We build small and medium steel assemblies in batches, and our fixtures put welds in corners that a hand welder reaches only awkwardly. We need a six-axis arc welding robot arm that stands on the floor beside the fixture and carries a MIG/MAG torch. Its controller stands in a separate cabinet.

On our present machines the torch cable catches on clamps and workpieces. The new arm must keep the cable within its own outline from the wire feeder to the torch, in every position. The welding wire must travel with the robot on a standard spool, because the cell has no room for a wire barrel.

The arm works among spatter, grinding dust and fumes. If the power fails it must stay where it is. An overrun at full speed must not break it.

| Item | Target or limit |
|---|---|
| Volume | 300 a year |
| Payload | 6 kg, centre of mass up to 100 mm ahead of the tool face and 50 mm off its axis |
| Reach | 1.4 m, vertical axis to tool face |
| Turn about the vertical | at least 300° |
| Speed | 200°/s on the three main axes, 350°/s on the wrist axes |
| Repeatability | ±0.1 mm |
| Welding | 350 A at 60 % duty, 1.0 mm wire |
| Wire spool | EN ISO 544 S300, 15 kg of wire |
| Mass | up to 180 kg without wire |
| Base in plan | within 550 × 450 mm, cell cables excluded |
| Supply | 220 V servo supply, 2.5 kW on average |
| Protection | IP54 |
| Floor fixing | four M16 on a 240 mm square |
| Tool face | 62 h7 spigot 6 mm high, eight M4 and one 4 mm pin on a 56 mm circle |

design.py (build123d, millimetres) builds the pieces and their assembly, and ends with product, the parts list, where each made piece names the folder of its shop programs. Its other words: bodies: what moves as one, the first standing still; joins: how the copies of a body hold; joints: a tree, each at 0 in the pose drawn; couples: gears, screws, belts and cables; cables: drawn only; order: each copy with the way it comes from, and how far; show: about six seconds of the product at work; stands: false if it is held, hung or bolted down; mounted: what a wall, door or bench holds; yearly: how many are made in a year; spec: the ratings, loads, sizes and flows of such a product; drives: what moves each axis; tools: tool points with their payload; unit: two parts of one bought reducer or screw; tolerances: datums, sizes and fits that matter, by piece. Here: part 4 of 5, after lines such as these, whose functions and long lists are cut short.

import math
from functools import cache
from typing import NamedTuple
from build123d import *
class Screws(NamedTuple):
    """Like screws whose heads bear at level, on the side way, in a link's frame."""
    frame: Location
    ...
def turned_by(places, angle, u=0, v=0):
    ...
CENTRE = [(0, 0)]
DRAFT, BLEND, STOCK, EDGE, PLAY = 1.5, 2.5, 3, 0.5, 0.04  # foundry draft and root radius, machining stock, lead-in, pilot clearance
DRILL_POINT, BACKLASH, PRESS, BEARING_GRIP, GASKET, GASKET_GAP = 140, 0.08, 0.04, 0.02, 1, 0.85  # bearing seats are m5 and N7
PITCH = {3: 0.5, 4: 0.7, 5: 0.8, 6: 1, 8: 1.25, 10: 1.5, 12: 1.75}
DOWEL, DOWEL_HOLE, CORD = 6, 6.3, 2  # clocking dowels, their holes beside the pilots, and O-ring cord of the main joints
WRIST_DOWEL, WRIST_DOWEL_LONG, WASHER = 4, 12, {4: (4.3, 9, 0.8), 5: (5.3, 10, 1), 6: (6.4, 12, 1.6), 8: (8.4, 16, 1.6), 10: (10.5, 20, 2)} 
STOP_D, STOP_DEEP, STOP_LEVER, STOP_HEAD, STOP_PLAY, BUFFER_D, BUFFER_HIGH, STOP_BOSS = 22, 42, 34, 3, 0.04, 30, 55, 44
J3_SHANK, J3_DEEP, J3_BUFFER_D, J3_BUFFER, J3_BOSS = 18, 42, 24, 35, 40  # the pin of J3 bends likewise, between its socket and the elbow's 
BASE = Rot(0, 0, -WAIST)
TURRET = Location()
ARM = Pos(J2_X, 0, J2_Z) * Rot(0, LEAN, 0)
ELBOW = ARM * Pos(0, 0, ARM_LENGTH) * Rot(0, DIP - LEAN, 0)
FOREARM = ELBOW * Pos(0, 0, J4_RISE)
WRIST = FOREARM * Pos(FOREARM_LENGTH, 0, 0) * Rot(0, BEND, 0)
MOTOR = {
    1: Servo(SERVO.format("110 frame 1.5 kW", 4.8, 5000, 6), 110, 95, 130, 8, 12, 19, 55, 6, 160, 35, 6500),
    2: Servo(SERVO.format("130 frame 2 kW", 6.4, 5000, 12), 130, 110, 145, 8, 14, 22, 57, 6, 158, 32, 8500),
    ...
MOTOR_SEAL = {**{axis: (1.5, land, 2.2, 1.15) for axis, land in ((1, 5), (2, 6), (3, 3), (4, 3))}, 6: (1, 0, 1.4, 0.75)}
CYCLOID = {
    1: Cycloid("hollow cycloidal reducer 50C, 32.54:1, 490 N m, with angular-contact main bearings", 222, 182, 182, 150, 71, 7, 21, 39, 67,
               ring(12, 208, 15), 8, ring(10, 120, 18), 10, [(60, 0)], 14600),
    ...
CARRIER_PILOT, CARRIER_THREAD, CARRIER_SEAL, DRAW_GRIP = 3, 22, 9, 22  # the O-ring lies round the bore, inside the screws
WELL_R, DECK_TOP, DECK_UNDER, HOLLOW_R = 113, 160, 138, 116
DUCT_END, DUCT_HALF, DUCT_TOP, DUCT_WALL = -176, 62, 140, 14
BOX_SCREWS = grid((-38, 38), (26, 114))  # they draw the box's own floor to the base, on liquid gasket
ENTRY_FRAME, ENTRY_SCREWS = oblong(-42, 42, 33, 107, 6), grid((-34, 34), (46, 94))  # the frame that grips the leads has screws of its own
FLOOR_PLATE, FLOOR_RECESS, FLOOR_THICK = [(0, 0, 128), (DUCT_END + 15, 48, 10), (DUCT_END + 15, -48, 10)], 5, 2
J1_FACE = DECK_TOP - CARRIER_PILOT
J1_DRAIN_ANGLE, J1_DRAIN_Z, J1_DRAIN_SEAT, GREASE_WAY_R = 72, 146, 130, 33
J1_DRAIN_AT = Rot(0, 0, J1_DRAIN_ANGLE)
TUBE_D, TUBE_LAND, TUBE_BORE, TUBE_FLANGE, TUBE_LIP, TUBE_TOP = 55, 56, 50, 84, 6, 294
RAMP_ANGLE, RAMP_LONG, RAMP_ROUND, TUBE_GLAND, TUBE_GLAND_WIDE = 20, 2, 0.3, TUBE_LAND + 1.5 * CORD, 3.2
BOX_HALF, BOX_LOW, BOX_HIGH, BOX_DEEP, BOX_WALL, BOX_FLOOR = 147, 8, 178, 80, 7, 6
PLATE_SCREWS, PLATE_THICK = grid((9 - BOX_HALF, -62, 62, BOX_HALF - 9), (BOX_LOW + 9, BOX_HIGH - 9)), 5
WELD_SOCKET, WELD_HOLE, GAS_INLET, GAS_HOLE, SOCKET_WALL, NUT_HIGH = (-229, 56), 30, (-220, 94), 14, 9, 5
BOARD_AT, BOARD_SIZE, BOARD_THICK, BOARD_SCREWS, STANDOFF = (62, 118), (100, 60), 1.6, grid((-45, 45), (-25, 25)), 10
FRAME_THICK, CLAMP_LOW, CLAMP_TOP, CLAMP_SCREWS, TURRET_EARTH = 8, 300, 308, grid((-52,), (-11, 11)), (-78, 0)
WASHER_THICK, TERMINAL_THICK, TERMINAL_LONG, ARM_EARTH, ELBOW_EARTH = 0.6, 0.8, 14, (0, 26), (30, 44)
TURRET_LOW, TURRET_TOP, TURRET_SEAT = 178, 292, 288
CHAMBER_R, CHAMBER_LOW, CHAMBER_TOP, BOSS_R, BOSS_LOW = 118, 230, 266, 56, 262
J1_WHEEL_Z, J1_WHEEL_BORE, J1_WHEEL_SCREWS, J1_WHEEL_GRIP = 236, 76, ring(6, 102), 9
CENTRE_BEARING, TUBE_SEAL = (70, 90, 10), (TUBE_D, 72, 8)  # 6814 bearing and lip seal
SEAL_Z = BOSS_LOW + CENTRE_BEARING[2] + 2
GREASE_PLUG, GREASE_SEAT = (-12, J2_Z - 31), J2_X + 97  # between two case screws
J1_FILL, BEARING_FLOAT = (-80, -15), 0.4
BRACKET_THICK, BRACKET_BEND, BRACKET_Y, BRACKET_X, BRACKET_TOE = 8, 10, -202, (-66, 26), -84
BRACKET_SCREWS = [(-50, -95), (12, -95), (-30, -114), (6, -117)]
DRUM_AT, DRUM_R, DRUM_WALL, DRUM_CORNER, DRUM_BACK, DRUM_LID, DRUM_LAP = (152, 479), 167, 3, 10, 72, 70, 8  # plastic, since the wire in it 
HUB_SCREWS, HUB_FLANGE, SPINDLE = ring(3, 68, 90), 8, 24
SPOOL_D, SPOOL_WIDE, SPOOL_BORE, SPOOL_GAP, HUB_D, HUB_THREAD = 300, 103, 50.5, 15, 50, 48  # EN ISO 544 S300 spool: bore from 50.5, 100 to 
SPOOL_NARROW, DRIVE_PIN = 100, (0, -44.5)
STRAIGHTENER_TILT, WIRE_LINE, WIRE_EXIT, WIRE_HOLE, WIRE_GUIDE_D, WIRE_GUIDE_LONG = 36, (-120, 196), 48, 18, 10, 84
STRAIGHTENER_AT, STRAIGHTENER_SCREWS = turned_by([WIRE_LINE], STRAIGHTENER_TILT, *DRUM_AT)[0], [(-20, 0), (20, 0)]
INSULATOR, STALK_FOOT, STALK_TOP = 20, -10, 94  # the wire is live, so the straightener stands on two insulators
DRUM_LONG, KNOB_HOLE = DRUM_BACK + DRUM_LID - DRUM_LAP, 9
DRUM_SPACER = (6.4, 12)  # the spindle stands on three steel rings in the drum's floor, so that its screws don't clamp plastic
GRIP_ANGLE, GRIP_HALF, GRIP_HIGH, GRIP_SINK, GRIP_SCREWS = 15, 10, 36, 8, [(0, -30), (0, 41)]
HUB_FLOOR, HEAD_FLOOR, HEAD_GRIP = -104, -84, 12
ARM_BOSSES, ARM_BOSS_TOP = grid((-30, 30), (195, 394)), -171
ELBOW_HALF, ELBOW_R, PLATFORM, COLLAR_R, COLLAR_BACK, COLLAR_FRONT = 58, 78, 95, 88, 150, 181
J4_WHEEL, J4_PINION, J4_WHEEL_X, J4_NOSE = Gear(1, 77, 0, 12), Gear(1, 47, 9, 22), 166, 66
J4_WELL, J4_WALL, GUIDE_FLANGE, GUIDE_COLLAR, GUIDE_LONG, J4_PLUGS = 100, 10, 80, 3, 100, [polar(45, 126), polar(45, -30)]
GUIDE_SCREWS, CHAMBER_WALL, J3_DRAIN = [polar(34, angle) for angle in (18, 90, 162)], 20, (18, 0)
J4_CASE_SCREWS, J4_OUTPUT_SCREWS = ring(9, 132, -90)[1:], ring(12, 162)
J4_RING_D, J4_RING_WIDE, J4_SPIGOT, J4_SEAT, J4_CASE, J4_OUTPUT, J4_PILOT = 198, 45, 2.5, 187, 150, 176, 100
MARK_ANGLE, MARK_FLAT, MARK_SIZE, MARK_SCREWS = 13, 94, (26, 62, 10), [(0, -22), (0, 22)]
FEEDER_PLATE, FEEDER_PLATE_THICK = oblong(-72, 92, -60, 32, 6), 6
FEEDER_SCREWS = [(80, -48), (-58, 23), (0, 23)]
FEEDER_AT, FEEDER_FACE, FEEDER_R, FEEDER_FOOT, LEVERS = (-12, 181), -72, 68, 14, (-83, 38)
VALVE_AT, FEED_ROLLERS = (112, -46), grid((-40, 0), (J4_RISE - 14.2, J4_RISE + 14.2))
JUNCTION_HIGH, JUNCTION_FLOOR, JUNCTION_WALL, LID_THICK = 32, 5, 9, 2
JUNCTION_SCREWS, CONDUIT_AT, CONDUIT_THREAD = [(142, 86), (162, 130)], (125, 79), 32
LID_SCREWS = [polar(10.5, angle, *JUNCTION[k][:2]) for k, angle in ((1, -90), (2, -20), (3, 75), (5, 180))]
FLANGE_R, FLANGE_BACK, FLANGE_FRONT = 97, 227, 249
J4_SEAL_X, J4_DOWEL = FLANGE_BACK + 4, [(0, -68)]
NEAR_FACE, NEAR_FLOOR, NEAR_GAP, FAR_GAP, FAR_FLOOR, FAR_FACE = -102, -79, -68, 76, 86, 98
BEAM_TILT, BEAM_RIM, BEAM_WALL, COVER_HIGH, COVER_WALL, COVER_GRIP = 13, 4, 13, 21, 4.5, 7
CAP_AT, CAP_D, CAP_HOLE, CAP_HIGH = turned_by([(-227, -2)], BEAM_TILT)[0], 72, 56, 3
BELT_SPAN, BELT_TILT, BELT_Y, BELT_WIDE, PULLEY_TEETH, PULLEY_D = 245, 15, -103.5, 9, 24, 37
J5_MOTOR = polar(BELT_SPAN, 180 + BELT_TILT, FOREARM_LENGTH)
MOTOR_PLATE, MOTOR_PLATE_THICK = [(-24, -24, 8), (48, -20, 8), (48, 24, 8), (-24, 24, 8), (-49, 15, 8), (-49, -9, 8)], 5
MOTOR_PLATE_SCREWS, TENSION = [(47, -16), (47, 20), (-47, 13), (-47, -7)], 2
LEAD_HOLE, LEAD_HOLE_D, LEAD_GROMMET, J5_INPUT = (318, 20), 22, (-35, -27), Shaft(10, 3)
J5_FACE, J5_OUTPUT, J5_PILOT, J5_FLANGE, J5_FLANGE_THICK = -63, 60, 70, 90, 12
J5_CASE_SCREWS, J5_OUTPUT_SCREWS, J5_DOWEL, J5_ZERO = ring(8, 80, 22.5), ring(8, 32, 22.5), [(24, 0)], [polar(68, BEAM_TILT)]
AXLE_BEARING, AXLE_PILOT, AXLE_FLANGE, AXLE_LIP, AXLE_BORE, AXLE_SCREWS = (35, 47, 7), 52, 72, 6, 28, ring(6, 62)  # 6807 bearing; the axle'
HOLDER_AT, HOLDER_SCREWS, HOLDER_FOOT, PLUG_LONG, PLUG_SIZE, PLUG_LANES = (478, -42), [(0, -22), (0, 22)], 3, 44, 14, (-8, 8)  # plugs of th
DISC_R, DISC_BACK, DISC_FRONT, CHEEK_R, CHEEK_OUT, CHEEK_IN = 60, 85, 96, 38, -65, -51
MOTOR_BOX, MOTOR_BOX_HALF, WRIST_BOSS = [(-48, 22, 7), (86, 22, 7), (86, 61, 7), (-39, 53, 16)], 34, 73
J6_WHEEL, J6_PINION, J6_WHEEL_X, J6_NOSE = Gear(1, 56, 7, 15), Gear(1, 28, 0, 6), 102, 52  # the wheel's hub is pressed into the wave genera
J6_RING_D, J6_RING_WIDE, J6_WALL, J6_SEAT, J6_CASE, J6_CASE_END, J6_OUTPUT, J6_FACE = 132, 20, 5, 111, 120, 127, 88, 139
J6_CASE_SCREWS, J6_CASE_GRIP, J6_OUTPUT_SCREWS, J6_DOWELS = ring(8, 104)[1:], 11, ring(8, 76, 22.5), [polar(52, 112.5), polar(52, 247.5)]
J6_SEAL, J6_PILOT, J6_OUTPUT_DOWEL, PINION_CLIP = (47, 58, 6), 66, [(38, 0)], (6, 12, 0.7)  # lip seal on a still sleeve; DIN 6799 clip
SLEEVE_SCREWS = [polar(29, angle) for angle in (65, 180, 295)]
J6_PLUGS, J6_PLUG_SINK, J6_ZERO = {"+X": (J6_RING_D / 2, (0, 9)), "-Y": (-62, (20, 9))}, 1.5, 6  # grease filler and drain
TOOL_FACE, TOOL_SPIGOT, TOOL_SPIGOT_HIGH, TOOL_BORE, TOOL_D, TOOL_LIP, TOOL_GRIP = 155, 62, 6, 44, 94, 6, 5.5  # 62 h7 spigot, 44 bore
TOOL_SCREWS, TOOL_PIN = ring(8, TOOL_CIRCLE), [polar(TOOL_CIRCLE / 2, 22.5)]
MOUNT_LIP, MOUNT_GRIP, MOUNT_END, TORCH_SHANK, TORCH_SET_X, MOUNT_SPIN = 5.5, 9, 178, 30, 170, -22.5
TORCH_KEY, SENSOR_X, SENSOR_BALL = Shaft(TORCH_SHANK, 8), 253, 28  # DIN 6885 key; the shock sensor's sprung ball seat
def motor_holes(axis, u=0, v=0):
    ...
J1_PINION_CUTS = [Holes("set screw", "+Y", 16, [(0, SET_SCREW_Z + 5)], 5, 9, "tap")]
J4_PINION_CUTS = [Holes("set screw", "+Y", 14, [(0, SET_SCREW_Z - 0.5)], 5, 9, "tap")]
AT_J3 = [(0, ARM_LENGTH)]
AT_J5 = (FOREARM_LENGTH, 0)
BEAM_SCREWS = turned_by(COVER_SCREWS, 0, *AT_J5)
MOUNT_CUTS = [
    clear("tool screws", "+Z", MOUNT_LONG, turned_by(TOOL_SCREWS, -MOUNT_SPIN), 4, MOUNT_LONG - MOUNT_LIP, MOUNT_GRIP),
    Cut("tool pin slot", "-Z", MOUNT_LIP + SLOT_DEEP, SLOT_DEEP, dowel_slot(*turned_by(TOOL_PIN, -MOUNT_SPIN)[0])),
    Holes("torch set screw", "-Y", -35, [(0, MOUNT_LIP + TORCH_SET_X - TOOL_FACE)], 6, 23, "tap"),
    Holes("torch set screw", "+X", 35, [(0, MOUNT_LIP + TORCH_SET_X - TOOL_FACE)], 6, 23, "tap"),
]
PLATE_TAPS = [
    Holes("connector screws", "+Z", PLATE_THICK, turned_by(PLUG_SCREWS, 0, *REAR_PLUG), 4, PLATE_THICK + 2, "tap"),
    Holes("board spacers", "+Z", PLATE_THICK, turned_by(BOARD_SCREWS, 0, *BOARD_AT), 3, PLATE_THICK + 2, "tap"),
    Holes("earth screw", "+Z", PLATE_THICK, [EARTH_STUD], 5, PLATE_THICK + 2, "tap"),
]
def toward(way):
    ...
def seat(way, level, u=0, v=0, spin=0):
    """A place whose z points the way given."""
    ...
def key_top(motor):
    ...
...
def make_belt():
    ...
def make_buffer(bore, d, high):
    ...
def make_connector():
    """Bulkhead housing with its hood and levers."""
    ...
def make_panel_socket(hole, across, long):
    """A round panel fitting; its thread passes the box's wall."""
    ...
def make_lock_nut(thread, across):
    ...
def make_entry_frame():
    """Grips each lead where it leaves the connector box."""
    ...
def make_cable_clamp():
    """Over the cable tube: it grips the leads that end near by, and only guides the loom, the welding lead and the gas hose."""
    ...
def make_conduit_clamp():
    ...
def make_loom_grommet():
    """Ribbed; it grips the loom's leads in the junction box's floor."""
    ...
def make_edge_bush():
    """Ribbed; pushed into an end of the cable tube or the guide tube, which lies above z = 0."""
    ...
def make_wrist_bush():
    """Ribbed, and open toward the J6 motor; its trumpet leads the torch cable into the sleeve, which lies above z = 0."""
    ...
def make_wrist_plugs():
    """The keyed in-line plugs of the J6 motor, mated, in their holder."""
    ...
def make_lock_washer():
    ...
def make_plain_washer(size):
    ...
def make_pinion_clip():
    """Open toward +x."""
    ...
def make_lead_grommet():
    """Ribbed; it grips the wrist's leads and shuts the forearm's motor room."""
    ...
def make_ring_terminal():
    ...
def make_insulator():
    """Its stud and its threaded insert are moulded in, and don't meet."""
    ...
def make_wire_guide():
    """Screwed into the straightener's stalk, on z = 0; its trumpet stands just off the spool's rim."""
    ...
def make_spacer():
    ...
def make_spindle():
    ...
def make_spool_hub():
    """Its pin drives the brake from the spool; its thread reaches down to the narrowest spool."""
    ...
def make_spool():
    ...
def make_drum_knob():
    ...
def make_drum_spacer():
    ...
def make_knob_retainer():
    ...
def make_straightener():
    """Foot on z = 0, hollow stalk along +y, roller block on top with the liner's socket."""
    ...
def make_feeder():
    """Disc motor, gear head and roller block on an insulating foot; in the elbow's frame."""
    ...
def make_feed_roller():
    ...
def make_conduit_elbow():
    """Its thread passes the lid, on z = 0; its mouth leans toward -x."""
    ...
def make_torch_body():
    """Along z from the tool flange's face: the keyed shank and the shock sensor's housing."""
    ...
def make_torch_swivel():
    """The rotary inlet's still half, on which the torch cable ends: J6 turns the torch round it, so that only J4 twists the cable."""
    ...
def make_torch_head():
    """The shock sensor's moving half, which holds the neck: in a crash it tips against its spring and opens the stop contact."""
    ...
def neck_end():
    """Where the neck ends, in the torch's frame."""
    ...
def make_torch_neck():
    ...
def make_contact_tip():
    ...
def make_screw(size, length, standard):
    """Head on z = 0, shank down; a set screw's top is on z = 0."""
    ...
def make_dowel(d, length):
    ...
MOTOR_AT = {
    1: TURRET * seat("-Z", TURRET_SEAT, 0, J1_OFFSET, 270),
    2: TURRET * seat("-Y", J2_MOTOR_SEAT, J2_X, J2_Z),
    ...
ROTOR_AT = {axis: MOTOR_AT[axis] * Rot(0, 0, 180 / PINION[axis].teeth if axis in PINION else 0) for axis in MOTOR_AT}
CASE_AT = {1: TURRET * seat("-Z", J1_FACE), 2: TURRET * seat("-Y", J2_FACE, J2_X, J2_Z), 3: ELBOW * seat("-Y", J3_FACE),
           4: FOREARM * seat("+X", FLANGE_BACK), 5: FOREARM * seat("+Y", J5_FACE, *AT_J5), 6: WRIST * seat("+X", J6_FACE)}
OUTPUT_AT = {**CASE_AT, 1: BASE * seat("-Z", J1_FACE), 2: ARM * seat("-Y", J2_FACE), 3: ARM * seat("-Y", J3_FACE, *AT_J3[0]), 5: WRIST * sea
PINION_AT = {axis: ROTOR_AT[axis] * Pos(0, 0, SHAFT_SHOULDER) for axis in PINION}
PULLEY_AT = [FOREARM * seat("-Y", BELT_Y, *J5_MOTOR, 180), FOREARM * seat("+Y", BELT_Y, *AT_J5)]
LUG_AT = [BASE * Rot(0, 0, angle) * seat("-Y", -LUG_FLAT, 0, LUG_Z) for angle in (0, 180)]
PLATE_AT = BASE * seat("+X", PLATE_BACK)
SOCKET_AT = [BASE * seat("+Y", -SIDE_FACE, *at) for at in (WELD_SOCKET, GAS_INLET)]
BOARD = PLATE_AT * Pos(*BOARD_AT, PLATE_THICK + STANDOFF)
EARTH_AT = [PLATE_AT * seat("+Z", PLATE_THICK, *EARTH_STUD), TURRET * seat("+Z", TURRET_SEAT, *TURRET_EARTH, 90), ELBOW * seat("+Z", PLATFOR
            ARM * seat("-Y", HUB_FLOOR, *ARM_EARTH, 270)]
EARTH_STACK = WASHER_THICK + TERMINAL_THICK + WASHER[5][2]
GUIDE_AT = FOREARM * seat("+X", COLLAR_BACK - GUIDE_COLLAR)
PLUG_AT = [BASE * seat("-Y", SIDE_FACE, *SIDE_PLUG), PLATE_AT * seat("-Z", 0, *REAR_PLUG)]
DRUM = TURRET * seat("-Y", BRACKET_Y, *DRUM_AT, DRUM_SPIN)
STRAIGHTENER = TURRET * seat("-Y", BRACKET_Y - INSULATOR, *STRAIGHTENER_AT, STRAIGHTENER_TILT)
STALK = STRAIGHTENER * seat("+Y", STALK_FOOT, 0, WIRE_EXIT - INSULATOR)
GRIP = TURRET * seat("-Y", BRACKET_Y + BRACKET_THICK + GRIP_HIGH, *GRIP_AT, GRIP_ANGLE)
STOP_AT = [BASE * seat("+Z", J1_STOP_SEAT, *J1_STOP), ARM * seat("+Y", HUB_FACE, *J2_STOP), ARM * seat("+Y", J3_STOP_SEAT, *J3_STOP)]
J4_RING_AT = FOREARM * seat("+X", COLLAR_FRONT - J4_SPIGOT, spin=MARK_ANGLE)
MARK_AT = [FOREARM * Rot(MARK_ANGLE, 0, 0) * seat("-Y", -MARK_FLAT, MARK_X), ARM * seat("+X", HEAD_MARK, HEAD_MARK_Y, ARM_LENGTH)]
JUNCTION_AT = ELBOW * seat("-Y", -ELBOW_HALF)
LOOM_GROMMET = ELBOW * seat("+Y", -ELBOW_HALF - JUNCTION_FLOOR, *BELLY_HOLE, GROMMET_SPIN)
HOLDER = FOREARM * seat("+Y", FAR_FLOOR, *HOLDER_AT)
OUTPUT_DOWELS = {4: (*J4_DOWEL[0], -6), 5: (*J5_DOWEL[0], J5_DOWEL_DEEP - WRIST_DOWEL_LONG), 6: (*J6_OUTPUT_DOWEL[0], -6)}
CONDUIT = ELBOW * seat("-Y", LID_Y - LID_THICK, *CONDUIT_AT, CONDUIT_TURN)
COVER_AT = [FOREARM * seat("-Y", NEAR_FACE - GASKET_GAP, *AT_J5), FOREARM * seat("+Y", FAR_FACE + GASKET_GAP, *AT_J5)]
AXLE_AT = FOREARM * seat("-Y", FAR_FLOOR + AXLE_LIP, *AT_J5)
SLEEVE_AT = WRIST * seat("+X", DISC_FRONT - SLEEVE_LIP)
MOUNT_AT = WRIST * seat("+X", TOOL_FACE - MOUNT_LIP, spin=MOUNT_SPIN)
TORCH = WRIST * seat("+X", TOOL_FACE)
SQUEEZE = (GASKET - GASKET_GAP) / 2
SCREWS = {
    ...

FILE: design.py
    "J1 pinion set screw, thread lock": Screws(PINION_AT[1], "+Y", MOTOR[1].shaft / 2 + 6, J1_PINION_CUTS[0].at, 5, 6, "ISO4026"),
    "J1 motor screw": Screws(MOTOR_AT[1], "-Z", -MOTOR[1].flange, motor_holes(1), 8, 25),
    "J2 case screw": Screws(CASE_AT[2], "+Z", -CYCLOID[2].flange_at, CYCLOID[2].case_holes, 8, 40),
    "J2 motor screw": Screws(MOTOR_AT[2], "-Z", -MOTOR[2].flange, motor_holes(2), 8, 25),
    "J2 draw screw, thread lock": Screws(ROTOR_AT[2], "+Z", MOTOR[2].reach + DRAW_GRIP, CENTRE, 6, 35),
    "Turret grease plug, sealant": Screws(TURRET, "+X", GREASE_SEAT, [GREASE_PLUG], 10, 10, "ISO4026"),
    "J1 filler plug, sealant": Screws(TURRET, "+Z", TURRET_SEAT, [J1_FILL], 10, 10, "ISO4026"),
    "J1 drain plug, sealant": Screws(BASE * J1_DRAIN_AT, "+X", J1_DRAIN_SEAT, [(0, J1_DRAIN_Z)], 10, 10, "ISO4026"),
    "J3 drain plug, sealant": Screws(ELBOW, "-X", 2 - ELBOW_R, [J3_DRAIN], 10, 10, "ISO4026"),
    "Bracket screw, thread lock": Screws(TURRET, "+Z", TURRET_SEAT + BRACKET_THICK, BRACKET_SCREWS, 8, 20),
    "Spool hub screw, thread lock": Screws(DRUM, "+Z", DRUM_WALL + 2.5, HUB_SCREWS, 6, 12),
    "Straightener screw": Screws(STRAIGHTENER, "+Z", 6, STRAIGHTENER_SCREWS, 6, 12),
    "Conduit clamp screw, thread lock": Screws(GRIP, "-Z", GRIP_SINK, GRIP_SCREWS, 6, 35),
    "Arm earth screw": Screws(EARTH_AT[3], "+Z", EARTH_STACK, CENTRE, 5, 10),
    "J2 carrier screw": Screws(ARM, "-Y", HUB_FLOOR - WASHER[10][2], CYCLOID[2].carrier_holes, 10, 40),
    "J3 carrier screw": Screws(OUTPUT_AT[3], "+Z", HEAD_GRIP + WASHER[8][2], CYCLOID[3].carrier_holes, 8, 30),
    "Hub grease plug, sealant": Screws(ARM, "-Y", HUB_FLOOR, CENTRE, 10, 10, "ISO4026"),
    "Head grease plug, sealant": Screws(ARM, "-Y", HEAD_FLOOR, AT_J3, 10, 10, "ISO4026"),
    "Accessory screw": Screws(ARM, "-Y", ARM_BOSS_TOP, ARM_BOSSES, 5, 6, "ISO7380"),
    "J3 case screw": Screws(CASE_AT[3], "+Z", -CYCLOID[3].flange_at, CYCLOID[3].case_holes, 5, 30),
    "J3 motor screw": Screws(MOTOR_AT[3], "-Z", -MOTOR[3].flange, motor_holes(3), 6, 20),
    "J3 draw screw, thread lock": Screws(ROTOR_AT[3], "+Z", MOTOR[3].reach + DRAW_GRIP, CENTRE, 6, 35),
    "J4 case screw": Screws(FOREARM, "-X", COLLAR_BACK, J4_CASE_SCREWS, 6, 50),
    "J4 pinion set screw, thread lock": Screws(PINION_AT[4], "+Y", MOTOR[4].shaft / 2 + 6, J4_PINION_CUTS[0].at, 5, 6, "ISO4026"),
    "J4 motor screw": Screws(MOTOR_AT[4], "-Z", -MOTOR[4].flange, motor_holes(4), 5, 16),
    "Guide tube screw, thread lock": Screws(GUIDE_AT, "-Z", 0, GUIDE_SCREWS, 4, 12),
    "J4 grease plug, sealant": Screws(FOREARM, "-X", COLLAR_BACK, J4_PLUGS, 6, 8, "ISO4026"),
    "Zero mark screw": Screws(MARK_AT[0], "+Z", 5.5, MARK_SCREWS, 4, 12),
    "Head mark screw": Screws(MARK_AT[1], "+Z", 5.5, MARK_SCREWS, 4, 12),
    "Feeder screw": Screws(ELBOW, "+Z", PLATFORM + FEEDER_PLATE_THICK + FEEDER_FOOT, FEEDER_SCREWS, 6, 30),
    "Junction box screw": Screws(JUNCTION_AT, "+Z", JUNCTION_FLOOR + WASHER_THICK, JUNCTION_SCREWS, 5, 16),
    "Junction lid screw": Screws(JUNCTION_AT, "+Z", JUNCTION_HIGH + GASKET_GAP + LID_THICK, LID_SCREWS, 4, 10, "ISO7380"),
    "J4 output screw": Screws(OUTPUT_AT[4], "-Z", -10, J4_OUTPUT_SCREWS, 5, 20),
    "J5 case screw": Screws(CASE_AT[5], "-Z", NEAR_FLOOR - J5_FACE - J5_FLANGE_THICK, J5_CASE_SCREWS, 4, 20),
    "J5 motor screw": Screws(MOTOR_AT[5], "-Z", -MOTOR[5].flange, motor_holes(5), 5, 12),
    "Motor plate screw, thread lock": Screws(FOREARM, "-Y", NEAR_FLOOR - MOTOR_PLATE_THICK, turned_by(MOTOR_PLATE_SCREWS, 0, *J5_MOTOR), 5, 16),
    "Motor pulley set screw, thread lock": Screws(PULLEY_AT[0], "+Y", MOTOR[5].shaft / 2 + 6, [(0, -11)], 4, 6, "ISO4026"),
    "Reducer pulley set screw, thread lock": Screws(PULLEY_AT[1], "+Y", J5_INPUT.shaft / 2 + 6, [(0, -11)], 4, 6, "ISO4026"),
    "Stub axle screw": Screws(AXLE_AT, "-Z", 0, AXLE_SCREWS, 4, 12),
    "Plug holder screw": Screws(HOLDER, "+Z", HOLDER_FOOT, HOLDER_SCREWS, 4, 10),
    "Belt cover screw": Screws(FOREARM, "-Y", NEAR_FACE - GASKET_GAP - COVER_GRIP, BEAM_SCREWS, 4, 16),
    "Cable cover screw": Screws(FOREARM, "+Y", FAR_FACE + GASKET_GAP + COVER_GRIP, BEAM_SCREWS, 4, 16),
    "J5 output screw": Screws(WRIST, "+Y", CHEEK_IN, J5_OUTPUT_SCREWS, 6, 20),
    "J6 motor screw": Screws(MOTOR_AT[6], "-Z", -MOTOR[6].flange, motor_holes(6), 3, 10),
    "Sleeve screw, thread lock": Screws(SLEEVE_AT, "-Z", 0, SLEEVE_SCREWS, 3, 8, "ISO7380"),

    "J6 case screw": Screws(WRIST, "+X", J6_SEAT + J6_CASE_GRIP, J6_CASE_SCREWS, 4, 35),
    **{f"J6 {what} plug, sealant": Screws(WRIST * seat("+X", DISC_FRONT), way, level - math.copysign(J6_PLUG_SINK, level), [place], 5, 6, "ISO7380")
       for what, (way, (level, place)) in zip(("filler", "drain"), J6_PLUGS.items())},
    "J6 output screw": Screws(WRIST, "+X", J6_FACE + TOOL_GRIP, J6_OUTPUT_SCREWS, 4, 12),
    "Torch mount screw": Screws(WRIST, "+X", TOOL_FACE + MOUNT_GRIP, TOOL_SCREWS, 4, 16),
    "Torch set screw": Screws(MOUNT_AT, "-Y", -TORCH_SHANK / 2 + PLAY / 2 - 16, MOUNT_CUTS[2].at, 6, 16, "ISO4026"),
    "Torch lock screw": Screws(MOUNT_AT, "+X", key_top(TORCH_KEY) + 16, MOUNT_CUTS[3].at, 6, 16, "ISO4026"),
}


def screws(name):
    s = SCREWS[name]
    return [s.frame * seat(s.way, s.level, *at) * make_screw(s.size, s.length, s.standard) for at in s.at]


RING_AT = {  # O-rings: their place, bore and cord
    **{f"J{axis} case O-ring": (CASE_AT[axis] * Pos(0, 0, -CYCLOID[axis].seat_at + 0.75), CYCLOID[axis].pilot + 1, CORD) for axis in CYCLOID},
    **{f"J{axis} carrier O-ring": (OUTPUT_AT[axis] * Pos(0, 0, -0.75), CYCLOID[axis].bore + CARRIER_SEAL, CORD) for axis in CYCLOID},
    "Cable tube O-ring": (BASE * Pos(0, 0, DECK_UNDER + RAMP_LONG + TUBE_GLAND_WIDE / 2), TUBE_LAND - 0.5, CORD),
    **{f"J{axis} motor O-ring": (MOTOR_AT[axis] * Pos(0, 0, deep / 2), MOTOR[axis].pilot + land, cord) for axis, (cord, land, _, deep) in MOTOR_SEAL.items()},
    "Guide tube O-ring": (GUIDE_AT * Pos(0, 0, GUIDE_COLLAR + RAMP_LONG + TUBE_GLAND_WIDE / 2), TUBE_LAND - 0.5, CORD),
}


def o_ring(name):
    place, bore, cord = RING_AT[name]
    return place * make_o_ring(bore, cord)


if __name__ == "__main__":
    buffer, gasket, dowel, pin = make_buffer(STOP_D, BUFFER_D, BUFFER_HIGH), make_cover_gasket(), make_dowel(DOWEL, 16), make_dowel(WRIST_DOWEL, WRIST_DOWEL_LONG)
    connector, spacer, roller, bush = make_connector(), make_spacer(), make_feed_roller(), make_edge_bush()
    washer, terminal, plain = make_lock_washer(), make_ring_terminal(), {size: make_plain_washer(size) for size in WASHER}
    stop_pin, mark, tube_seal, insulator = make_stop_pin(), make_zero_mark(), make_lip_seal(TUBE_SEAL), make_insulator()
    assembly = Compound(children=[
        BASE * make_base(),  # Base-1
        BASE * Pos(0, 0, FLOOR_RECESS - FLOOR_THICK) * make_floor_plate(),  # Floor plate-1
        LUG_AT[0] * make_waist_mark(),  # Waist mark-1
        LUG_AT[1] * make_base_lug(),  # Base lug-1
        *[place * Pos(0, 0, -STOP_DEEP) * stop_pin for place in STOP_AT[:2]],  # Stop pin
        *[place * buffer for place in STOP_AT[:2]],  # Buffer
        STOP_AT[2] * Pos(0, 0, -J3_DEEP) * make_elbow_stop_pin(),  # Elbow stop pin-1
        STOP_AT[2] * make_buffer(J3_SHANK, J3_BUFFER_D, J3_BUFFER),  # Elbow buffer-1
        BASE * Pos(0, 0, DECK_UNDER - TUBE_LIP) * make_cable_tube(),  # Cable tube-1
        BASE * make_connector_box(),  # Connector box-1
        PLATE_AT * Pos(0, 0, PLATE_THICK - SQUEEZE) * make_plate_gasket(),  # Plate gasket-1
        PLATE_AT * make_connector_plate(),  # Connector plate-1
        *[place * connector for place in PLUG_AT],  # Harness connector
        SOCKET_AT[0] * make_panel_socket(WELD_HOLE, 40, 24),  # Welding socket-1
        SOCKET_AT[1] * make_panel_socket(GAS_HOLE, 20, 26),  # Gas coupling-1
        SOCKET_AT[0] * Pos(0, 0, -SOCKET_WALL - NUT_HIGH) * make_lock_nut(WELD_HOLE, 36),  # Welding socket nut-1
        SOCKET_AT[1] * Pos(0, 0, -SOCKET_WALL - NUT_HIGH) * make_lock_nut(GAS_HOLE, 19),  # Gas coupling nut-1
        *[BASE * seat("-X", DUCT_END - BOX_FLOOR, *at) * plain[6] for at in BOX_SCREWS],  # Connector box washer
        *[BASE * seat("-X", DUCT_END - BOX_FLOOR - FRAME_THICK, *at) * plain[4] for at in ENTRY_SCREWS],  # Entry clamp washer
        *[PLATE_AT * Pos(*at, PLATE_THICK) * spacer for at in PLATE_TAPS[1].at],  # Board spacer
        BOARD * make_battery_board(),  # Battery board-1
        *[place * washer for place in EARTH_AT],  # Earth lock washer
        *[place * Pos(0, 0, WASHER_THICK) * terminal for place in EARTH_AT],  # Earth lug
        *[place * Pos(0, 0, WASHER_THICK + TERMINAL_THICK) * plain[5] for place in EARTH_AT],  # Earth washer
        BASE * seat("+X", DUCT_END - BOX_FLOOR - FRAME_THICK) * make_entry_frame(),  # Cable entry clamp-1
        OUTPUT_AT[1] * make_cycloid_carrier(1),  # J1 reducer carrier-1
        CASE_AT[1] * make_cycloid_case(1),  # J1 reducer case-1
        CASE_AT[1] * make_centre_shaft(),  # J1 reducer input-1
        *[OUTPUT_AT[axis] * Pos(*CYCLOID[axis].dowel[0], -8) * dowel for axis in CYCLOID],  # Carrier dowel
        Pos(0, 0, J1_WHEEL_Z) * make_j1_wheel(),  # J1 wheel-1
        Pos(0, 0, BOSS_LOW) * make_race(CENTRE_BEARING, False),  # Centre bearing inner ring-1
        Pos(0, 0, BOSS_LOW) * make_race(CENTRE_BEARING, True),  # Centre bearing outer ring-1
        Pos(0, 0, SEAL_Z) * tube_seal,  # Tube lip seal-1
        TURRET * make_turret(),  # Turret-1
        TURRET * make_cable_clamp(),  # Turret cable clamp-1
        MOTOR_AT[1] * make_stator(1),  # J1 motor stator-1
        ROTOR_AT[1] * make_rotor(1),  # J1 motor rotor-1
        MOTOR_AT[1] * make_brake(1),  # J1 motor brake-1
        MOTOR_AT[1] * make_encoder(1),  # J1 motor encoder-1
        PINION_AT[1] * make_j1_pinion(),  # J1 pinion-1
        MOTOR_AT[2] * make_stator(2),  # J2 motor stator-1
        ROTOR_AT[2] * make_rotor(2),  # J2 motor rotor-1
        MOTOR_AT[2] * make_brake(2),  # J2 motor brake-1
        MOTOR_AT[2] * make_encoder(2),  # J2 motor encoder-1
        ROTOR_AT[2] * make_input_gear(2),  # J2 reducer input-1
        CASE_AT[2] * make_cycloid_case(2),  # J2 reducer case-1
        OUTPUT_AT[2] * make_cycloid_carrier(2),  # J2 reducer carrier-1
        TURRET * make_spool_bracket(),  # Spool bracket-1
        GRIP * make_conduit_clamp(),  # Conduit clamp-1
        DRUM * make_drum_back(),  # Drum back-1
        *[DRUM * Pos(*at, 0) * make_drum_spacer() for at in HUB_SCREWS],  # Drum spacer
        STALK * make_wire_guide(),  # Wire guide-1
        DRUM * seat("-Z", DRUM_LONG) * make_drum_lid(),  # Drum lid-1
        DRUM * Pos(0, 0, DRUM_LONG) * make_drum_knob(),  # Drum knob-1
        DRUM * Pos(0, 0, DRUM_LONG - DRUM_WALL - 1.5) * make_knob_retainer(),  # Knob retainer-1
        DRUM * Pos(0, 0, DRUM_WALL) * make_spindle(),  # Spool spindle-1
        DRUM * Pos(0, 0, DRUM_WALL) * make_spool_hub(),  # Spool hub-1
        DRUM * Pos(0, 0, DRUM_WALL + SPOOL_GAP) * make_spool(),  # Wire spool-1
        DRUM * Pos(0, 0, DRUM_WALL + SPOOL_GAP + SPOOL_WIDE) * make_lock_nut(HUB_THREAD, 65),  # Spool nut-1
        STRAIGHTENER * make_straightener(),  # Wire straightener-1
        *[STRAIGHTENER * Pos(*at, -INSULATOR) * insulator for at in STRAIGHTENER_SCREWS],  # Straightener insulator
        ARM * make_lower_arm(),  # Lower arm-1
        *[ARM * seat("-Y", HUB_FLOOR, *at) * plain[10] for at in CYCLOID[2].carrier_holes],  # J2 carrier washer
        *[OUTPUT_AT[3] * Pos(*at, HEAD_GRIP) * plain[8] for at in CYCLOID[3].carrier_holes],  # J3 carrier washer
        OUTPUT_AT[3] * make_cycloid_carrier(3),  # J3 reducer carrier-1
        CASE_AT[3] * make_cycloid_case(3),  # J3 reducer case-1
        ROTOR_AT[3] * make_input_gear(3),  # J3 reducer input-1
        ELBOW * make_elbow(),  # Elbow-1
        MOTOR_AT[3] * make_stator(3),  # J3 motor stator-1
        ROTOR_AT[3] * make_rotor(3),  # J3 motor rotor-1
        MOTOR_AT[3] * make_brake(3),  # J3 motor brake-1
        MOTOR_AT[3] * make_encoder(3),  # J3 motor encoder-1
        MOTOR_AT[4] * make_stator(4),  # J4 motor stator-1
        ROTOR_AT[4] * make_rotor(4),  # J4 motor rotor-1
        MOTOR_AT[4] * make_brake(4),  # J4 motor brake-1
        MOTOR_AT[4] * make_encoder(4),  # J4 motor encoder-1
        PINION_AT[4] * make_j4_pinion(),  # J4 pinion-1
        FOREARM * seat("+X", J4_WHEEL_X, spin=180) * make_j4_wheel(),  # J4 wheel-1
        J4_RING_AT * make_j4_ring(),  # J4 ring-1
        *[place * mark for place in MARK_AT],  # Zero mark
        CASE_AT[4] * make_j4_case(),  # J4 reducer case-1
        CASE_AT[4] * make_j4_generator(),  # J4 reducer input-1
        OUTPUT_AT[4] * make_j4_output(),  # J4 reducer output-1
        GUIDE_AT * make_guide_tube(),  # Guide tube-1
        *[GUIDE_AT * seat(way, z) * bush for way, z in (("+Z", 0), ("-Z", GUIDE_LONG))],  # Edge bush
        *[BASE * seat(way, z) * bush for way, z in (("+Z", DECK_UNDER - TUBE_LIP), ("-Z", TUBE_TOP))],  # Edge bush
        FOREARM * seat("+X", J4_SEAL_X) * tube_seal,  # Tube lip seal-2
        *[OUTPUT_AT[axis] * Pos(*at) * pin for axis, at in OUTPUT_DOWELS.items()],  # Output dowel
        ELBOW * Pos(0, 0, PLATFORM) * make_feeder_plate(),  # Feeder plate-1
        ELBOW * make_feeder(),  # Wire feeder-1
        *[ELBOW * seat("-Y", 0, *at) * roller for at in FEED_ROLLERS],  # Feed roller
        JUNCTION_AT * make_junction_box(),  # Junction box-1
        LOOM_GROMMET * make_loom_grommet(),  # Loom grommet-1
        *[JUNCTION_AT * Pos(*at, JUNCTION_FLOOR) * washer for at in JUNCTION_SCREWS],  # Bonding washer
        JUNCTION_AT * Pos(0, 0, JUNCTION_HIGH - SQUEEZE) * make_junction_gasket(),  # Junction gasket-1
        JUNCTION_AT * Pos(0, 0, JUNCTION_HIGH + GASKET_GAP) * make_junction_lid(),  # Junction lid-1
        CONDUIT * make_conduit_elbow(),  # Conduit elbow-1
        CONDUIT * Pos(0, 0, -LID_THICK - NUT_HIGH) * Rot(0, 0, 10) * make_lock_nut(CONDUIT_THREAD, 36),  # Conduit nut-1
        FOREARM * make_forearm(),  # Forearm-1
        FOREARM * Pos(*LEAD_HOLE, 0) * make_lead_grommet(),  # Lead grommet-1
        MOTOR_AT[5] * make_stator(5),  # J5 motor stator-1
        ROTOR_AT[5] * make_rotor(5),  # J5 motor rotor-1
        MOTOR_AT[5] * make_brake(5),  # J5 motor brake-1
        MOTOR_AT[5] * make_encoder(5),  # J5 motor encoder-1
        FOREARM * seat("-Y", NEAR_FLOOR, *J5_MOTOR) * make_motor_plate(),  # Motor plate-1
        PULLEY_AT[0] * make_pulley(MOTOR[5], False),  # Motor pulley-1
        PULLEY_AT[1] * make_pulley(J5_INPUT, True),  # Reducer pulley-1
        FOREARM * seat("-Y", BELT_Y, *AT_J5, BELT_TILT) * make_belt(),  # J5 belt-1
        CASE_AT[5] * make_j5_case(),  # J5 reducer case-1
        CASE_AT[5] * make_j5_generator(),  # J5 reducer input-1
        OUTPUT_AT[5] * make_j5_output(),  # J5 reducer output-1
        *[FOREARM * seat("-Y", y, *AT_J5) * gasket for y in (NEAR_FACE + SQUEEZE, FAR_FACE + GASKET - SQUEEZE)],  # Cover gasket
        COVER_AT[0] * make_belt_cover(),  # Belt cover-1
        COVER_AT[0] * Pos(*CAP_AT, COVER_HIGH - 1.5 - 5) * make_cover_cap(),  # Cover cap-1
        COVER_AT[1] * make_cable_cover(),  # Cable cover-1
        AXLE_AT * make_stub_axle(),  # Stub axle-1
        HOLDER * make_wrist_plugs(),  # Wrist plugs-1
        WRIST * seat("-Y", WRIST_BOSS) * make_race(AXLE_BEARING, False),  # Wrist bearing inner ring-1
        WRIST * seat("-Y", WRIST_BOSS) * make_race(AXLE_BEARING, True),  # Wrist bearing outer ring-1
        WRIST * make_wrist(),  # Wrist-1
        MOTOR_AT[6] * make_stator(6),  # J6 motor stator-1
        ROTOR_AT[6] * make_rotor(6),  # J6 motor rotor-1
        MOTOR_AT[6] * make_brake(6),  # J6 motor brake-1
        MOTOR_AT[6] * make_encoder(6),  # J6 motor encoder-1
        PINION_AT[6] * make_j6_pinion(),  # J6 pinion-1
        PINION_AT[6] * Pos(0, 0, J6_PINION.z1 + 0.02) * make_pinion_clip(),  # Pinion clip-1
        WRIST * seat("-X", J6_WHEEL_X + J6_WHEEL.z1) * make_j6_wheel(),  # J6 wheel-1
        SLEEVE_AT * make_wrist_sleeve(),  # Wrist sleeve-1
        SLEEVE_AT * make_wrist_bush(),  # Wrist bush-1
        WRIST * seat("+X", J6_FACE - TOOL_LIP) * make_lip_seal(J6_SEAL),  # Flange lip seal-1
        WRIST * seat("+X", DISC_FRONT) * make_j6_ring(),  # J6 ring-1
        *[WRIST * seat("+X", DISC_FRONT - 6, *at) * pin for at in J6_DOWELS],  # Ring dowel
        CASE_AT[6] * make_j6_case(),  # J6 reducer case-1
        CASE_AT[6] * make_j6_generator(),  # J6 reducer input-1
        OUTPUT_AT[6] * make_j6_output(),  # J6 reducer output-1
        WRIST * seat("+X", J6_FACE - TOOL_LIP) * make_tool_flange(),  # Tool flange-1
        WRIST * seat("+X", TOOL_FACE - 6, *TOOL_PIN[0]) * pin,  # Tool pin-1
        MOUNT_AT * make_torch_mount(),  # Torch mount-1
        TORCH * make_torch_body(),  # Torch body-1
        TORCH * make_torch_swivel(),  # Torch swivel-1
        TORCH * make_torch_head(),  # Torch head-1
        TORCH * make_torch_neck(),  # Torch neck-1
        TORCH * neck_end() * make_contact_tip(),  # Contact tip-1
        o_ring("Cable tube O-ring"),  # Cable tube O-ring-1
        o_ring("J1 case O-ring"),  # J1 case O-ring-1
        o_ring("J1 carrier O-ring"),  # J1 carrier O-ring-1
        o_ring("J1 motor O-ring"),  # J1 motor O-ring-1
        o_ring("J2 case O-ring"),  # J2 case O-ring-1
        o_ring("J2 carrier O-ring"),  # J2 carrier O-ring-1
        o_ring("J2 motor O-ring"),  # J2 motor O-ring-1
        o_ring("J3 case O-ring"),  # J3 case O-ring-1
        o_ring("J3 carrier O-ring"),  # J3 carrier O-ring-1
        o_ring("J3 motor O-ring"),  # J3 motor O-ring-1
        o_ring("J4 motor O-ring"),  # J4 motor O-ring-1
        o_ring("Guide tube O-ring"),  # Guide tube O-ring-1
        o_ring("J6 motor O-ring"),  # J6 motor O-ring-1
        *screws("Floor plate screw"),  # Floor plate screw
        *screws("Cable tube screw"),  # Cable tube screw
        *screws("J1 carrier screw"),  # J1 carrier screw
        *screws("Near lug screw"),  # Near lug screw
        *screws("Far lug screw"),  # Far lug screw
        *screws("Connector box screw, thread lock"),  # Connector box screw, thread lock
        *screws("Entry clamp screw"),  # Entry clamp screw
        *screws("Connector plate screw"),  # Connector plate screw
        *screws("Side connector screw"),  # Side connector screw
        *screws("Rear connector screw"),  # Rear connector screw
        *screws("Earth screw"),  # Earth screw
        *screws("Turret earth screw"),  # Turret earth screw
        *screws("Elbow earth screw"),  # Elbow earth screw
        *screws("Cable clamp screw"),  # Cable clamp screw
        *screws("Board screw"),  # Board screw
        *screws("J1 case screw"),  # J1 case screw
        *screws("J1 wheel screw, thread lock"),  # J1 wheel screw, thread lock
        *screws("J1 pinion set screw, thread lock"),  # J1 pinion set screw, thread lock
        *screws("J1 motor screw"),  # J1 motor screw
        *screws("J2 case screw"),  # J2 case screw
        *screws("J2 motor screw"),  # J2 motor screw
        *screws("J2 draw screw, thread lock"),  # J2 draw screw, thread lock
        *screws("Turret grease plug, sealant"),  # Turret grease plug, sealant
        *screws("J1 filler plug, sealant"),  # J1 filler plug, sealant
        *screws("J1 drain plug, sealant"),  # J1 drain plug, sealant
        *screws("J3 drain plug, sealant"),  # J3 drain plug, sealant
        *screws("Bracket screw, thread lock"),  # Bracket screw, thread lock
        *screws("Spool hub screw, thread lock"),  # Spool hub screw, thread lock
        *screws("Straightener screw"),  # Straightener screw
        *screws("Conduit clamp screw, thread lock"),  # Conduit clamp screw, thread lock
        *screws("Arm earth screw"),  # Arm earth screw
        *screws("J2 carrier screw"),  # J2 carrier screw
        *screws("J3 carrier screw"),  # J3 carrier screw
        *screws("Hub grease plug, sealant"),  # Hub grease plug, sealant
        *screws("Head grease plug, sealant"),  # Head grease plug, sealant
        *screws("Accessory screw"),  # Accessory screw
        *screws("J3 case screw"),  # J3 case screw
        *screws("J3 motor screw"),  # J3 motor screw
        *screws("J3 draw screw, thread lock"),  # J3 draw screw, thread lock
        *screws("J4 case screw"),  # J4 case screw
        *screws("J4 pinion set screw, thread lock"),  # J4 pinion set screw, thread lock
        *screws("J4 motor screw"),  # J4 motor screw
        *screws("Guide tube screw, thread lock"),  # Guide tube screw, thread lock
        *screws("J4 grease plug, sealant"),  # J4 grease plug, sealant
        *screws("Head mark screw"),  # Head mark screw
        *screws("Zero mark screw"),  # Zero mark screw
        *screws("Feeder screw"),  # Feeder screw
        *screws("Junction box screw"),  # Junction box screw
        *screws("Junction lid screw"),  # Junction lid screw
        *screws("J4 output screw"),  # J4 output screw
        *screws("J5 case screw"),  # J5 case screw
        *screws("J5 motor screw"),  # J5 motor screw
        *screws("Motor plate screw, thread lock"),  # Motor plate screw, thread lock
        *screws("Motor pulley set screw, thread lock"),  # Motor pulley set screw, thread lock
        *screws("Reducer pulley set screw, thread lock"),  # Reducer pulley set screw, thread lock
        *screws("Stub axle screw"),  # Stub axle screw
        *screws("Plug holder screw"),  # Plug holder screw
        *screws("Belt cover screw"),  # Belt cover screw
        *screws("Cable cover screw"),  # Cable cover screw
        *screws("J5 output screw"),  # J5 output screw
        *screws("J6 motor screw"),  # J6 motor screw
        *screws("Sleeve screw, thread lock"),  # Sleeve screw, thread lock
        *screws("J6 case screw"),  # J6 case screw
        *screws("J6 filler plug, sealant"),  # J6 filler plug, sealant
        *screws("J6 drain plug, sealant"),  # J6 drain plug, sealant
        *screws("J6 output screw"),  # J6 output screw
        *screws("Torch mount screw"),  # Torch mount screw
        *screws("Torch set screw"),  # Torch set screw
        *screws("Torch lock screw"),  # Torch lock screw
    ])


# ---------------------------------------------------------------- the product

SILVER, OLIVE, ORANGE, BLACK = "#cfcfc8 paint", "#3b3d33 paint", "#ee7b1e paint", "#24272a paint"
IRON, CAST_ALU, ALU, SHEET_ALU, STEEL = "ductile iron", "aluminium A356", "aluminium 6061-T6", "aluminium 5052-H32", "mild steel S235"
# the five A356 links go out for T6 between foundry and mill, as the shop's furnace doesn't take this alloy
GEAR_STEEL, SHAFT_STEEL, TUBE_STEEL, NITRILE = "case-hardening steel 16MnCr5", "alloy steel 42CrMo4", "steel C45", "rubber NBR"
MADE = {
    "Base": (IRON, OLIVE), "Floor plate": (STEEL, "zinc steel"), "Base lug": (STEEL, OLIVE), "Cable tube": (TUBE_STEEL, "blackened steel"),
    "Connector box": (CAST_ALU, OLIVE), "Connector plate": (STEEL, OLIVE), "Plate gasket": (NITRILE, "black rubber"), "Battery board": ("FR4", "green plastic"),
    "Turret": (CAST_ALU, ORANGE), "J1 wheel": (GEAR_STEEL, "steel"), "J1 pinion": (GEAR_STEEL, "steel"),
    "Spool bracket": (STEEL, BLACK), "Drum back": ("ABS V0", "#2b302d plastic"), "Drum lid": ("ABS V0", "#2b302d plastic"),
    "Lower arm": (CAST_ALU, SILVER), "Elbow": (CAST_ALU, SILVER), "Feeder plate": (SHEET_ALU, "aluminium"),
    "Junction box": (ALU, "aluminium"), "Junction lid": (SHEET_ALU, "aluminium"),
    "J4 wheel": (GEAR_STEEL, "steel"), "J4 pinion": (GEAR_STEEL, "steel"), "J4 ring": (ALU, ORANGE), "Zero mark": (ALU, "aluminium"), "Guide tube": (TUBE_STEEL, "blackened steel"),
    "Forearm": (CAST_ALU, SILVER), "Belt cover": (CAST_ALU, SILVER), "Cable cover": (CAST_ALU, SILVER), "Cover gasket": (NITRILE, "black rubber"),
    "Cover cap": (ALU, BLACK), "Motor plate": (STEEL, "zinc steel"), "Stub axle": (SHAFT_STEEL, "blackened steel"),
    "Wrist": (CAST_ALU, SILVER), "J6 wheel": (GEAR_STEEL, "steel"), "J6 pinion": (GEAR_STEEL, "steel"), "J6 ring": (ALU, ORANGE),
    "Tool flange": (SHAFT_STEEL, "blackened steel"), "Torch mount": (ALU, BLACK), "Junction gasket": (NITRILE, "black rubber"),
    "Waist mark": (STEEL, OLIVE), "Stop pin": ("structural steel S355", "blackened steel"), "Wrist sleeve": (TUBE_STEEL, "blackened steel"),
    "Elbow stop pin": ("structural steel S355", "blackened steel"),
}
WAVE = {4: "large-bore strain wave reducer size 40, 50:1, with crossed-roller bearing", 5: "strain wave reducer size 20, 80:1, with input shaft and crossed-roller bearing",
        6: "flat large-bore strain wave reducer size 32, 30:1, with crossed-roller bearing"}
FEEDER, TORCH_UNIT, SPOOL_HUB = "four-roll wire feeder 24 V 65 W with disc motor and gas valve", "robot MIG torch 350 A, insulated, with shock sensor and endless rotary inlet", "wire spool hub with friction brake"

BRIGHT_SCREWS = ("Accessory screw", "Junction lid screw", "Belt cover screw", "Cable cover screw", "J5 output screw", "J4 output screw", "Turret grease plug, sealant", "Head grease plug, sealant")


def bought(name, finish, grams=None, threads=(), material="steel"):
    return {"bought": name, "finish": finish, "material": material, **({"grams": round(grams)} if grams else {}), **({"threads": list(threads)} if threads else {})}


def tapped(at, size, start, end, male=False):
    return [{"male": male, "d": size, "pitch": PITCH.get(size, 1.5), "from": [*p, start], "to": [*p, end]} for p in at]


def motor_pieces(axis):
    m = MOTOR[axis]
    shaft_end = tapped(CENTRE, 6, m.reach, m.reach - 17) if axis in (2, 3) else ()
    return {f"J{axis} motor stator": bought(m.name, BLACK, 0.58 * m.grams), f"J{axis} motor rotor": bought(m.name, "steel", 0.24 * m.grams, shaft_end),
            f"J{axis} motor brake": bought(m.name, "blackened steel", 0.14 * m.grams), f"J{axis} motor encoder": bought(m.name, BLACK, 0.04 * m.grams)}


def cycloid_pieces(axis):
    c = CYCLOID[axis]
    wheel = tapped(J1_WHEEL_SCREWS, 5, J1_FACE - J1_WHEEL_Z, J1_FACE - J1_WHEEL_Z + 11) if axis == 1 else ()
    return {f"J{axis} reducer case": bought(c.name, "steel", 0.39 * c.grams), f"J{axis} reducer input": bought(c.name, "steel", 0.06 * c.grams, wheel),
            f"J{axis} reducer carrier": bought(c.name, "steel", 0.55 * c.grams, tapped(c.carrier_holes, c.carrier_screw, 0, -CARRIER_THREAD))}


def pulley(bore, flanges):
    return bought(f"timing pulley HTD 5M, {PULLEY_TEETH} teeth, {flanges}, bore {bore} with keyway", "aluminium", 45, [{"male": False, "d": 4, "pitch": 0.7, "from": [0, 14, -11], "to": [0, bore / 2, -11]}], "aluminium")


PIECES = {
    **{name: {"folder": name.lower().replace(" ", "_"), "material": material, "finish": finish} for name, (material, finish) in MADE.items()},
    **{name: piece for axis in MOTOR for name, piece in motor_pieces(axis).items()},
    **{name: piece for axis in CYCLOID for name, piece in cycloid_pieces(axis).items()},
    "J4 reducer case": bought(WAVE[4], "steel", 1400, tapped(J4_CASE_SCREWS, 6, J4_SEAT - FLANGE_BACK, J4_SEAT - FLANGE_BACK + 18)),
    "J4 reducer output": bought(WAVE[4], "steel", 1900), "J4 reducer input": bought(WAVE[4], "steel", 600),
    "J5 reducer case": bought(WAVE[5], "steel", 620), "J5 reducer input": bought(WAVE[5], "steel", 160),

    "J5 reducer output": bought(WAVE[5], "steel", 380, tapped(J5_OUTPUT_SCREWS, 6, 0, -11)),
    "J6 reducer case": bought(WAVE[6], "blackened steel", 760), "J6 reducer input": bought(WAVE[6], "steel", 330),
    "J6 reducer output": bought(WAVE[6], "blackened steel", 500, tapped(J6_OUTPUT_SCREWS, 4, 0, -10)),
    **{f"Centre bearing {race} ring": bought("ball bearing 6814 C3", "steel", 70) for race in ("inner", "outer")},
    **{f"Wrist bearing {race} ring": bought("ball bearing 6807-2RS C3", "steel", 15) for race in ("inner", "outer")},
    "Tube lip seal": bought("radial lip seal 55x72x8", "black rubber", 20, material=NITRILE),
    "Flange lip seal": bought("radial lip seal 47x58x6", "black rubber", 10, material=NITRILE),
    **{name: {"bought": f"ORING {bore:g}x{cord:g}"} for name, (_, bore, cord) in RING_AT.items()},
    "Motor pulley": pulley(MOTOR[5].shaft, "no flanges"), "Reducer pulley": pulley(J5_INPUT.shaft, "two flanges"),
    "J5 belt": bought("toothed belt HTD 610-5M-9, 5 mm pitch", "black rubber", 25, material="rubber CR"),
    **{name: bought(f"polyurethane buffer sleeve {bore}x{d}x{high}, 95 Shore A", "black rubber", grams, material="polyurethane rubber")
       for name, bore, d, high, grams in (("Buffer", STOP_D, BUFFER_D, BUFFER_HIGH, 22), ("Elbow buffer", J3_SHANK, J3_BUFFER_D, J3_BUFFER, 8))},
    "Harness connector": bought("heavy-duty connector size 16B with hood, 40 poles and earth, 500 V 16 A, keyed", OLIVE, 420, material="aluminium"),
    "Welding socket": bought("welding current panel socket 50-70, 400 A, insulated", "black plastic", 130, tapped(CENTRE, WELD_HOLE, 0, -SOCKET_WALL - NUT_HIGH - 3, True), "brass"),
    "Welding socket nut": bought("lock nut M30x1.5", "black plastic", 3, tapped(CENTRE, WELD_HOLE, 0, NUT_HIGH), "PA6"),
    "Gas coupling": bought("bulkhead gas coupling for 6 mm hose", "brass", 45, tapped(CENTRE, GAS_HOLE, 0, -SOCKET_WALL - NUT_HIGH - 3, True), "brass"),
    "Gas coupling nut": bought("lock nut M14x1.5", "brass", 7, tapped(CENTRE, GAS_HOLE, 0, NUT_HIGH), "brass"),
    "Cable entry clamp": bought("split cable entry frame IP54, with gasket, sealing grommets and strain relief", "black plastic", 90, material="PA6"),
    "Turret cable clamp": bought("split cable clamp with rubber inserts", "black plastic", 45, material="PA6"),
    "Conduit clamp": bought("split cable clamp with rubber inserts, for a conduit and three leads", "black plastic", 50, material="PA6"),
    "Loom grommet": bought("slit ribbed grommet for ten leads, 26 mm hole", "black rubber", 2, material=NITRILE),
    "Edge bush": bought("push-in cable bushing for a 50 mm bore", "black plastic", 3, material="PA6"),
    "Wrist bush": bought("open push-in cable bushing with trumpet, for a 44 mm bore", "black plastic", 5, material="PA6"),
    "Wrist plugs": bought("two keyed in-line plug pairs in a holder: 6 poles 250 V 5 A, 7 poles signal", "black plastic", 25, material="PA6"),
    "J2 carrier washer": {"bought": "ISO7089 M10"}, "J3 carrier washer": {"bought": "ISO7089 M8"}, "Pinion clip": {"bought": "DIN6799 6"},
    "Connector box washer": {"bought": "ISO7089 M6"}, "Entry clamp washer": {"bought": "ISO7089 M4"},
    "Lead grommet": bought("slit ribbed sealing grommet for four leads, 22 mm hole", "black rubber", 3, material=NITRILE), "Earth washer": {"bought": "ISO7089 M5"},
    **{name: bought("serrated lock washer DIN 6798 A 5.3", "zinc steel") for name in ("Earth lock washer", "Bonding washer")},
    "Earth lug": bought("crimp ring terminal M5, 2.5 mm2", "zinc steel", 1, material="copper"),
    "Wire guide": bought("insulating wire inlet guide M8, with ceramic trumpet", "black plastic", 10, tapped(CENTRE, 8, 0, 8, True), "acetal (POM)"),
    "Straightener insulator": bought("standoff insulator M6x20, male and female, 600 V", "black plastic", 14,
                                     tapped(CENTRE, 6, 0, -BRACKET_THICK, True) + tapped(CENTRE, 6, INSULATOR, INSULATOR - 8), "PA6-GF30"),
    "Drum spacer": bought(f"steel spacer ring {DRUM_SPACER[0]}x{DRUM_SPACER[1]}x{DRUM_WALL}", "zinc steel", 2),
    "Knob retainer": bought("captive screw retaining washer M8", "black plastic", material="PA6"),
    "Board spacer": bought("hexagon spacer M3x10, male and female", "brass", 2, tapped(CENTRE, 3, 0, -PLATE_THICK, True) + tapped(CENTRE, 3, STANDOFF, STANDOFF - 7), "brass"),
    "Spool spindle": bought(SPOOL_HUB, "zinc steel", 650, tapped(CENTRE, 8, DRUM_LONG - 2 * DRUM_WALL, DRUM_LONG - 2 * DRUM_WALL - 20)),
    "Spool hub": bought(SPOOL_HUB, "black plastic", 200, tapped(CENTRE, HUB_THREAD, SPOOL_GAP + SPOOL_WIDE + 8, SPOOL_GAP + SPOOL_NARROW - 2, True), "PA6"),
    "Spool nut": bought("spool retaining nut M48x1.5", "black plastic", 10, tapped(CENTRE, HUB_THREAD, 0, NUT_HIGH), "PA6"),
    "Wire spool": bought("welding wire 1.0 mm on a plastic S300 spool, part used", "copper", 5000),
    "Drum knob": bought("knurled knob screw M8x15", "black plastic", 15, tapped(CENTRE, 8, 0, -15, True)),
    "Wire straightener": bought("three-roll wire straightener on a stalk", "#34372f paint", 700,
                                [{"male": False, "d": 8, "pitch": PITCH[8], "from": [0, STALK_FOOT, WIRE_EXIT - INSULATOR], "to": [0, STALK_FOOT + 11, WIRE_EXIT - INSULATOR]}]),
    "Wire feeder": bought(FEEDER, BLACK, 3000, material="aluminium"), "Feed roller": bought(FEEDER, "blackened steel", 55),
    "Conduit elbow": bought("angled conduit fitting M32x1.5", "black plastic", 30, tapped(CENTRE, CONDUIT_THREAD, 0, -9, True), "PA6"),
    "Conduit nut": bought("lock nut M32x1.5", "black plastic", 2, tapped(CENTRE, CONDUIT_THREAD, 0, NUT_HIGH), "PA6"),
    "Torch body": bought(TORCH_UNIT, "chrome", 500, material="brass"), "Torch swivel": bought(TORCH_UNIT, "brass", 150, material="brass"),
    "Torch head": bought(TORCH_UNIT, "chrome", 150, material="brass"),
    "Torch neck": bought(TORCH_UNIT, "chrome", 220, material="copper"), "Contact tip": bought(TORCH_UNIT, "chrome", 5, material="copper"),
    "Carrier dowel": {"bought": f"ISO2338 {DOWEL}x16"}, **{name: {"bought": f"ISO2338 {WRIST_DOWEL}x{WRIST_DOWEL_LONG}"} for name in ("Ring dowel", "Tool pin", "Output dowel")},
    **{name: {"bought": f"{s.standard} M{s.size}x{s.length}", **({"finish": "zinc steel"} if name in BRIGHT_SCREWS else {})} for name, s in SCREWS.items()},
}
COUNT = {**{name: len(s.at) for name, s in SCREWS.items()}, **{name: len(EARTH_AT) for name in ("Earth lock washer", "Earth lug", "Earth washer")},
         **{f"J{axis} carrier washer": len(CYCLOID[axis].carrier_holes) for axis in (2, 3)}, "Stop pin": 2, "Buffer": 2, "Harness connector": 2, "Board spacer": 4,
         "Carrier dowel": 3, "Output dowel": 3, "Ring dowel": 2, "Feed roller": 4, "Cover gasket": 2, "Zero mark": 2, "Tube lip seal": 2,
         "Straightener insulator": 2, "Edge bush": 4, "Bonding washer": len(JUNCTION_SCREWS),
         "Connector box washer": len(BOX_SCREWS), "Entry clamp washer": len(ENTRY_SCREWS), "Drum spacer": len(HUB_SCREWS)}


def copies(*names):
    """All copies of the pieces named; a name that ends in a number is one copy."""
    return [copy for name in names for copy in ([name] if name.rpartition("-")[2].isdigit() else [f"{name}-{k + 1}" for k in range(COUNT.get(name, 1))])]


def at(frame, x=0, y=0, z=0):
    return [round(v, 4) for v in (frame * Pos(x, y, z)).position]


def along(frame, way):
    return [round(v, 6) for v in (frame * Pos(toward(way) if isinstance(way, str) else way)).position - frame.position]


def fixed_motor(axis):
    return [f"J{axis} motor {part}" for part in ("stator", "brake", "encoder")]


BODIES = {
    "base": copies("Base"),
    "turret": copies("Turret", "J1 reducer case", "J1 case screw", "J1 case O-ring", "Centre bearing outer ring", "Tube lip seal-1", *fixed_motor(1), "J1 motor screw", "J1 motor O-ring",
                     *fixed_motor(2), "J2 motor screw", "J2 motor O-ring", "J2 reducer case", "J2 case screw", "J2 case O-ring", "Turret grease plug, sealant", "Conduit clamp", "Conduit clamp screw, thread lock",
                     "Spool bracket", "Bracket screw, thread lock", "Drum back", "Drum spacer", "Drum lid", "Drum knob", "Spool spindle", "Spool hub screw, thread lock", "Wire straightener", "Straightener screw",
                     "Wire guide", "Straightener insulator", "Knob retainer", "Turret cable clamp", "Cable clamp screw", "Earth lock washer-2", "Earth lug-2", "Earth washer-2",
                     "Turret earth screw", "J1 filler plug, sealant"),
    "lower arm": copies("Lower arm", "J2 reducer carrier", "J3 reducer carrier", "J2 carrier screw", "J3 carrier screw", "J2 carrier O-ring", "J3 carrier O-ring",
                        "Carrier dowel-2", "Carrier dowel-3", "Hub grease plug, sealant", "Head grease plug, sealant", "Accessory screw", "Stop pin-2", "Elbow stop pin", "Buffer-2", "Elbow buffer",
                        "J2 carrier washer", "J3 carrier washer", "Zero mark-2", "Head mark screw", "Earth lock washer-4", "Earth lug-4", "Earth washer-4", "Arm earth screw"),
    "elbow": copies("Elbow", "J3 reducer case", "J3 case screw", "J3 case O-ring", *fixed_motor(3), "J3 motor screw", "J3 motor O-ring", *fixed_motor(4), "J4 motor screw",
                    "J4 ring", "J4 reducer case", "J4 case screw", "Zero mark-1", "Zero mark screw", "Guide tube", "Edge bush-1", "Edge bush-2", "Feeder plate", "Wire feeder", "Feed roller",
                    "Feeder screw", "Junction box", "Loom grommet", "Bonding washer", "Junction box screw", "Junction lid", "Junction lid screw", "Conduit elbow", "Conduit nut", "Junction gasket",
                    "J3 drain plug, sealant", "Guide tube screw, thread lock", "Guide tube O-ring", "J4 motor O-ring", "J4 grease plug, sealant",
                    "Earth lock washer-3", "Earth lug-3", "Earth washer-3", "Elbow earth screw"),
    "forearm": copies("Forearm", "J4 reducer output", "J4 output screw", *fixed_motor(5), "J5 motor screw", "Motor plate", "Motor plate screw, thread lock", "J5 belt", "J5 reducer case", "J5 case screw",
                      "Cover gasket", "Belt cover", "Cable cover", "Cover cap", "Belt cover screw", "Cable cover screw", "Stub axle", "Stub axle screw", "Wrist bearing inner ring", "Lead grommet",
                      "Tube lip seal-2", "Output dowel-1", "Wrist plugs", "Plug holder screw"),
    "wrist": copies("Wrist", "J5 reducer output", "J5 output screw", "Wrist bearing outer ring", *fixed_motor(6), "J6 motor screw", "J6 ring", "Ring dowel", "J6 reducer case", "J6 case screw",
                    "Output dowel-2", "Wrist sleeve", "Wrist bush", "Sleeve screw, thread lock", "J6 motor O-ring", "J6 filler plug, sealant", "J6 drain plug, sealant"),
    "torch": copies("J6 reducer output", "Tool flange", "J6 output screw", "Tool pin", "Torch mount", "Torch mount screw", "Torch set screw", "Torch lock screw", "Torch body",
                    "Output dowel-3", "Flange lip seal", "Torch head", "Torch neck", "Contact tip"),
    "J1 input": copies("J1 reducer input", "J1 wheel", "J1 wheel screw, thread lock", "Centre bearing inner ring"),
    "J1 rotor": copies("J1 motor rotor", "J1 pinion", "J1 pinion set screw, thread lock"),
    "J2 rotor": copies("J2 motor rotor", "J2 reducer input", "J2 draw screw, thread lock"),
    "J3 rotor": copies("J3 motor rotor", "J3 reducer input", "J3 draw screw, thread lock"),
    "J4 input": copies("J4 reducer input", "J4 wheel"),
    "J4 rotor": copies("J4 motor rotor", "J4 pinion", "J4 pinion set screw, thread lock"),
    "J5 input": copies("J5 reducer input", "Reducer pulley", "Reducer pulley set screw, thread lock"),
    "J5 rotor": copies("J5 motor rotor", "Motor pulley", "Motor pulley set screw, thread lock"),
    "J6 input": copies("J6 reducer input", "J6 wheel"),
    "J6 rotor": copies("J6 motor rotor", "J6 pinion", "Pinion clip"),
    "swivel": copies("Torch swivel"),
    "spool": copies("Spool hub", "Wire spool", "Spool nut"),
}
LINKS = ["base", "turret", "lower arm", "elbow", "forearm", "wrist", "torch"]
CARRIED_BY = {1: "turret", 2: "turret", 3: "elbow", 4: "elbow", 5: "forearm", 6: "wrist"}
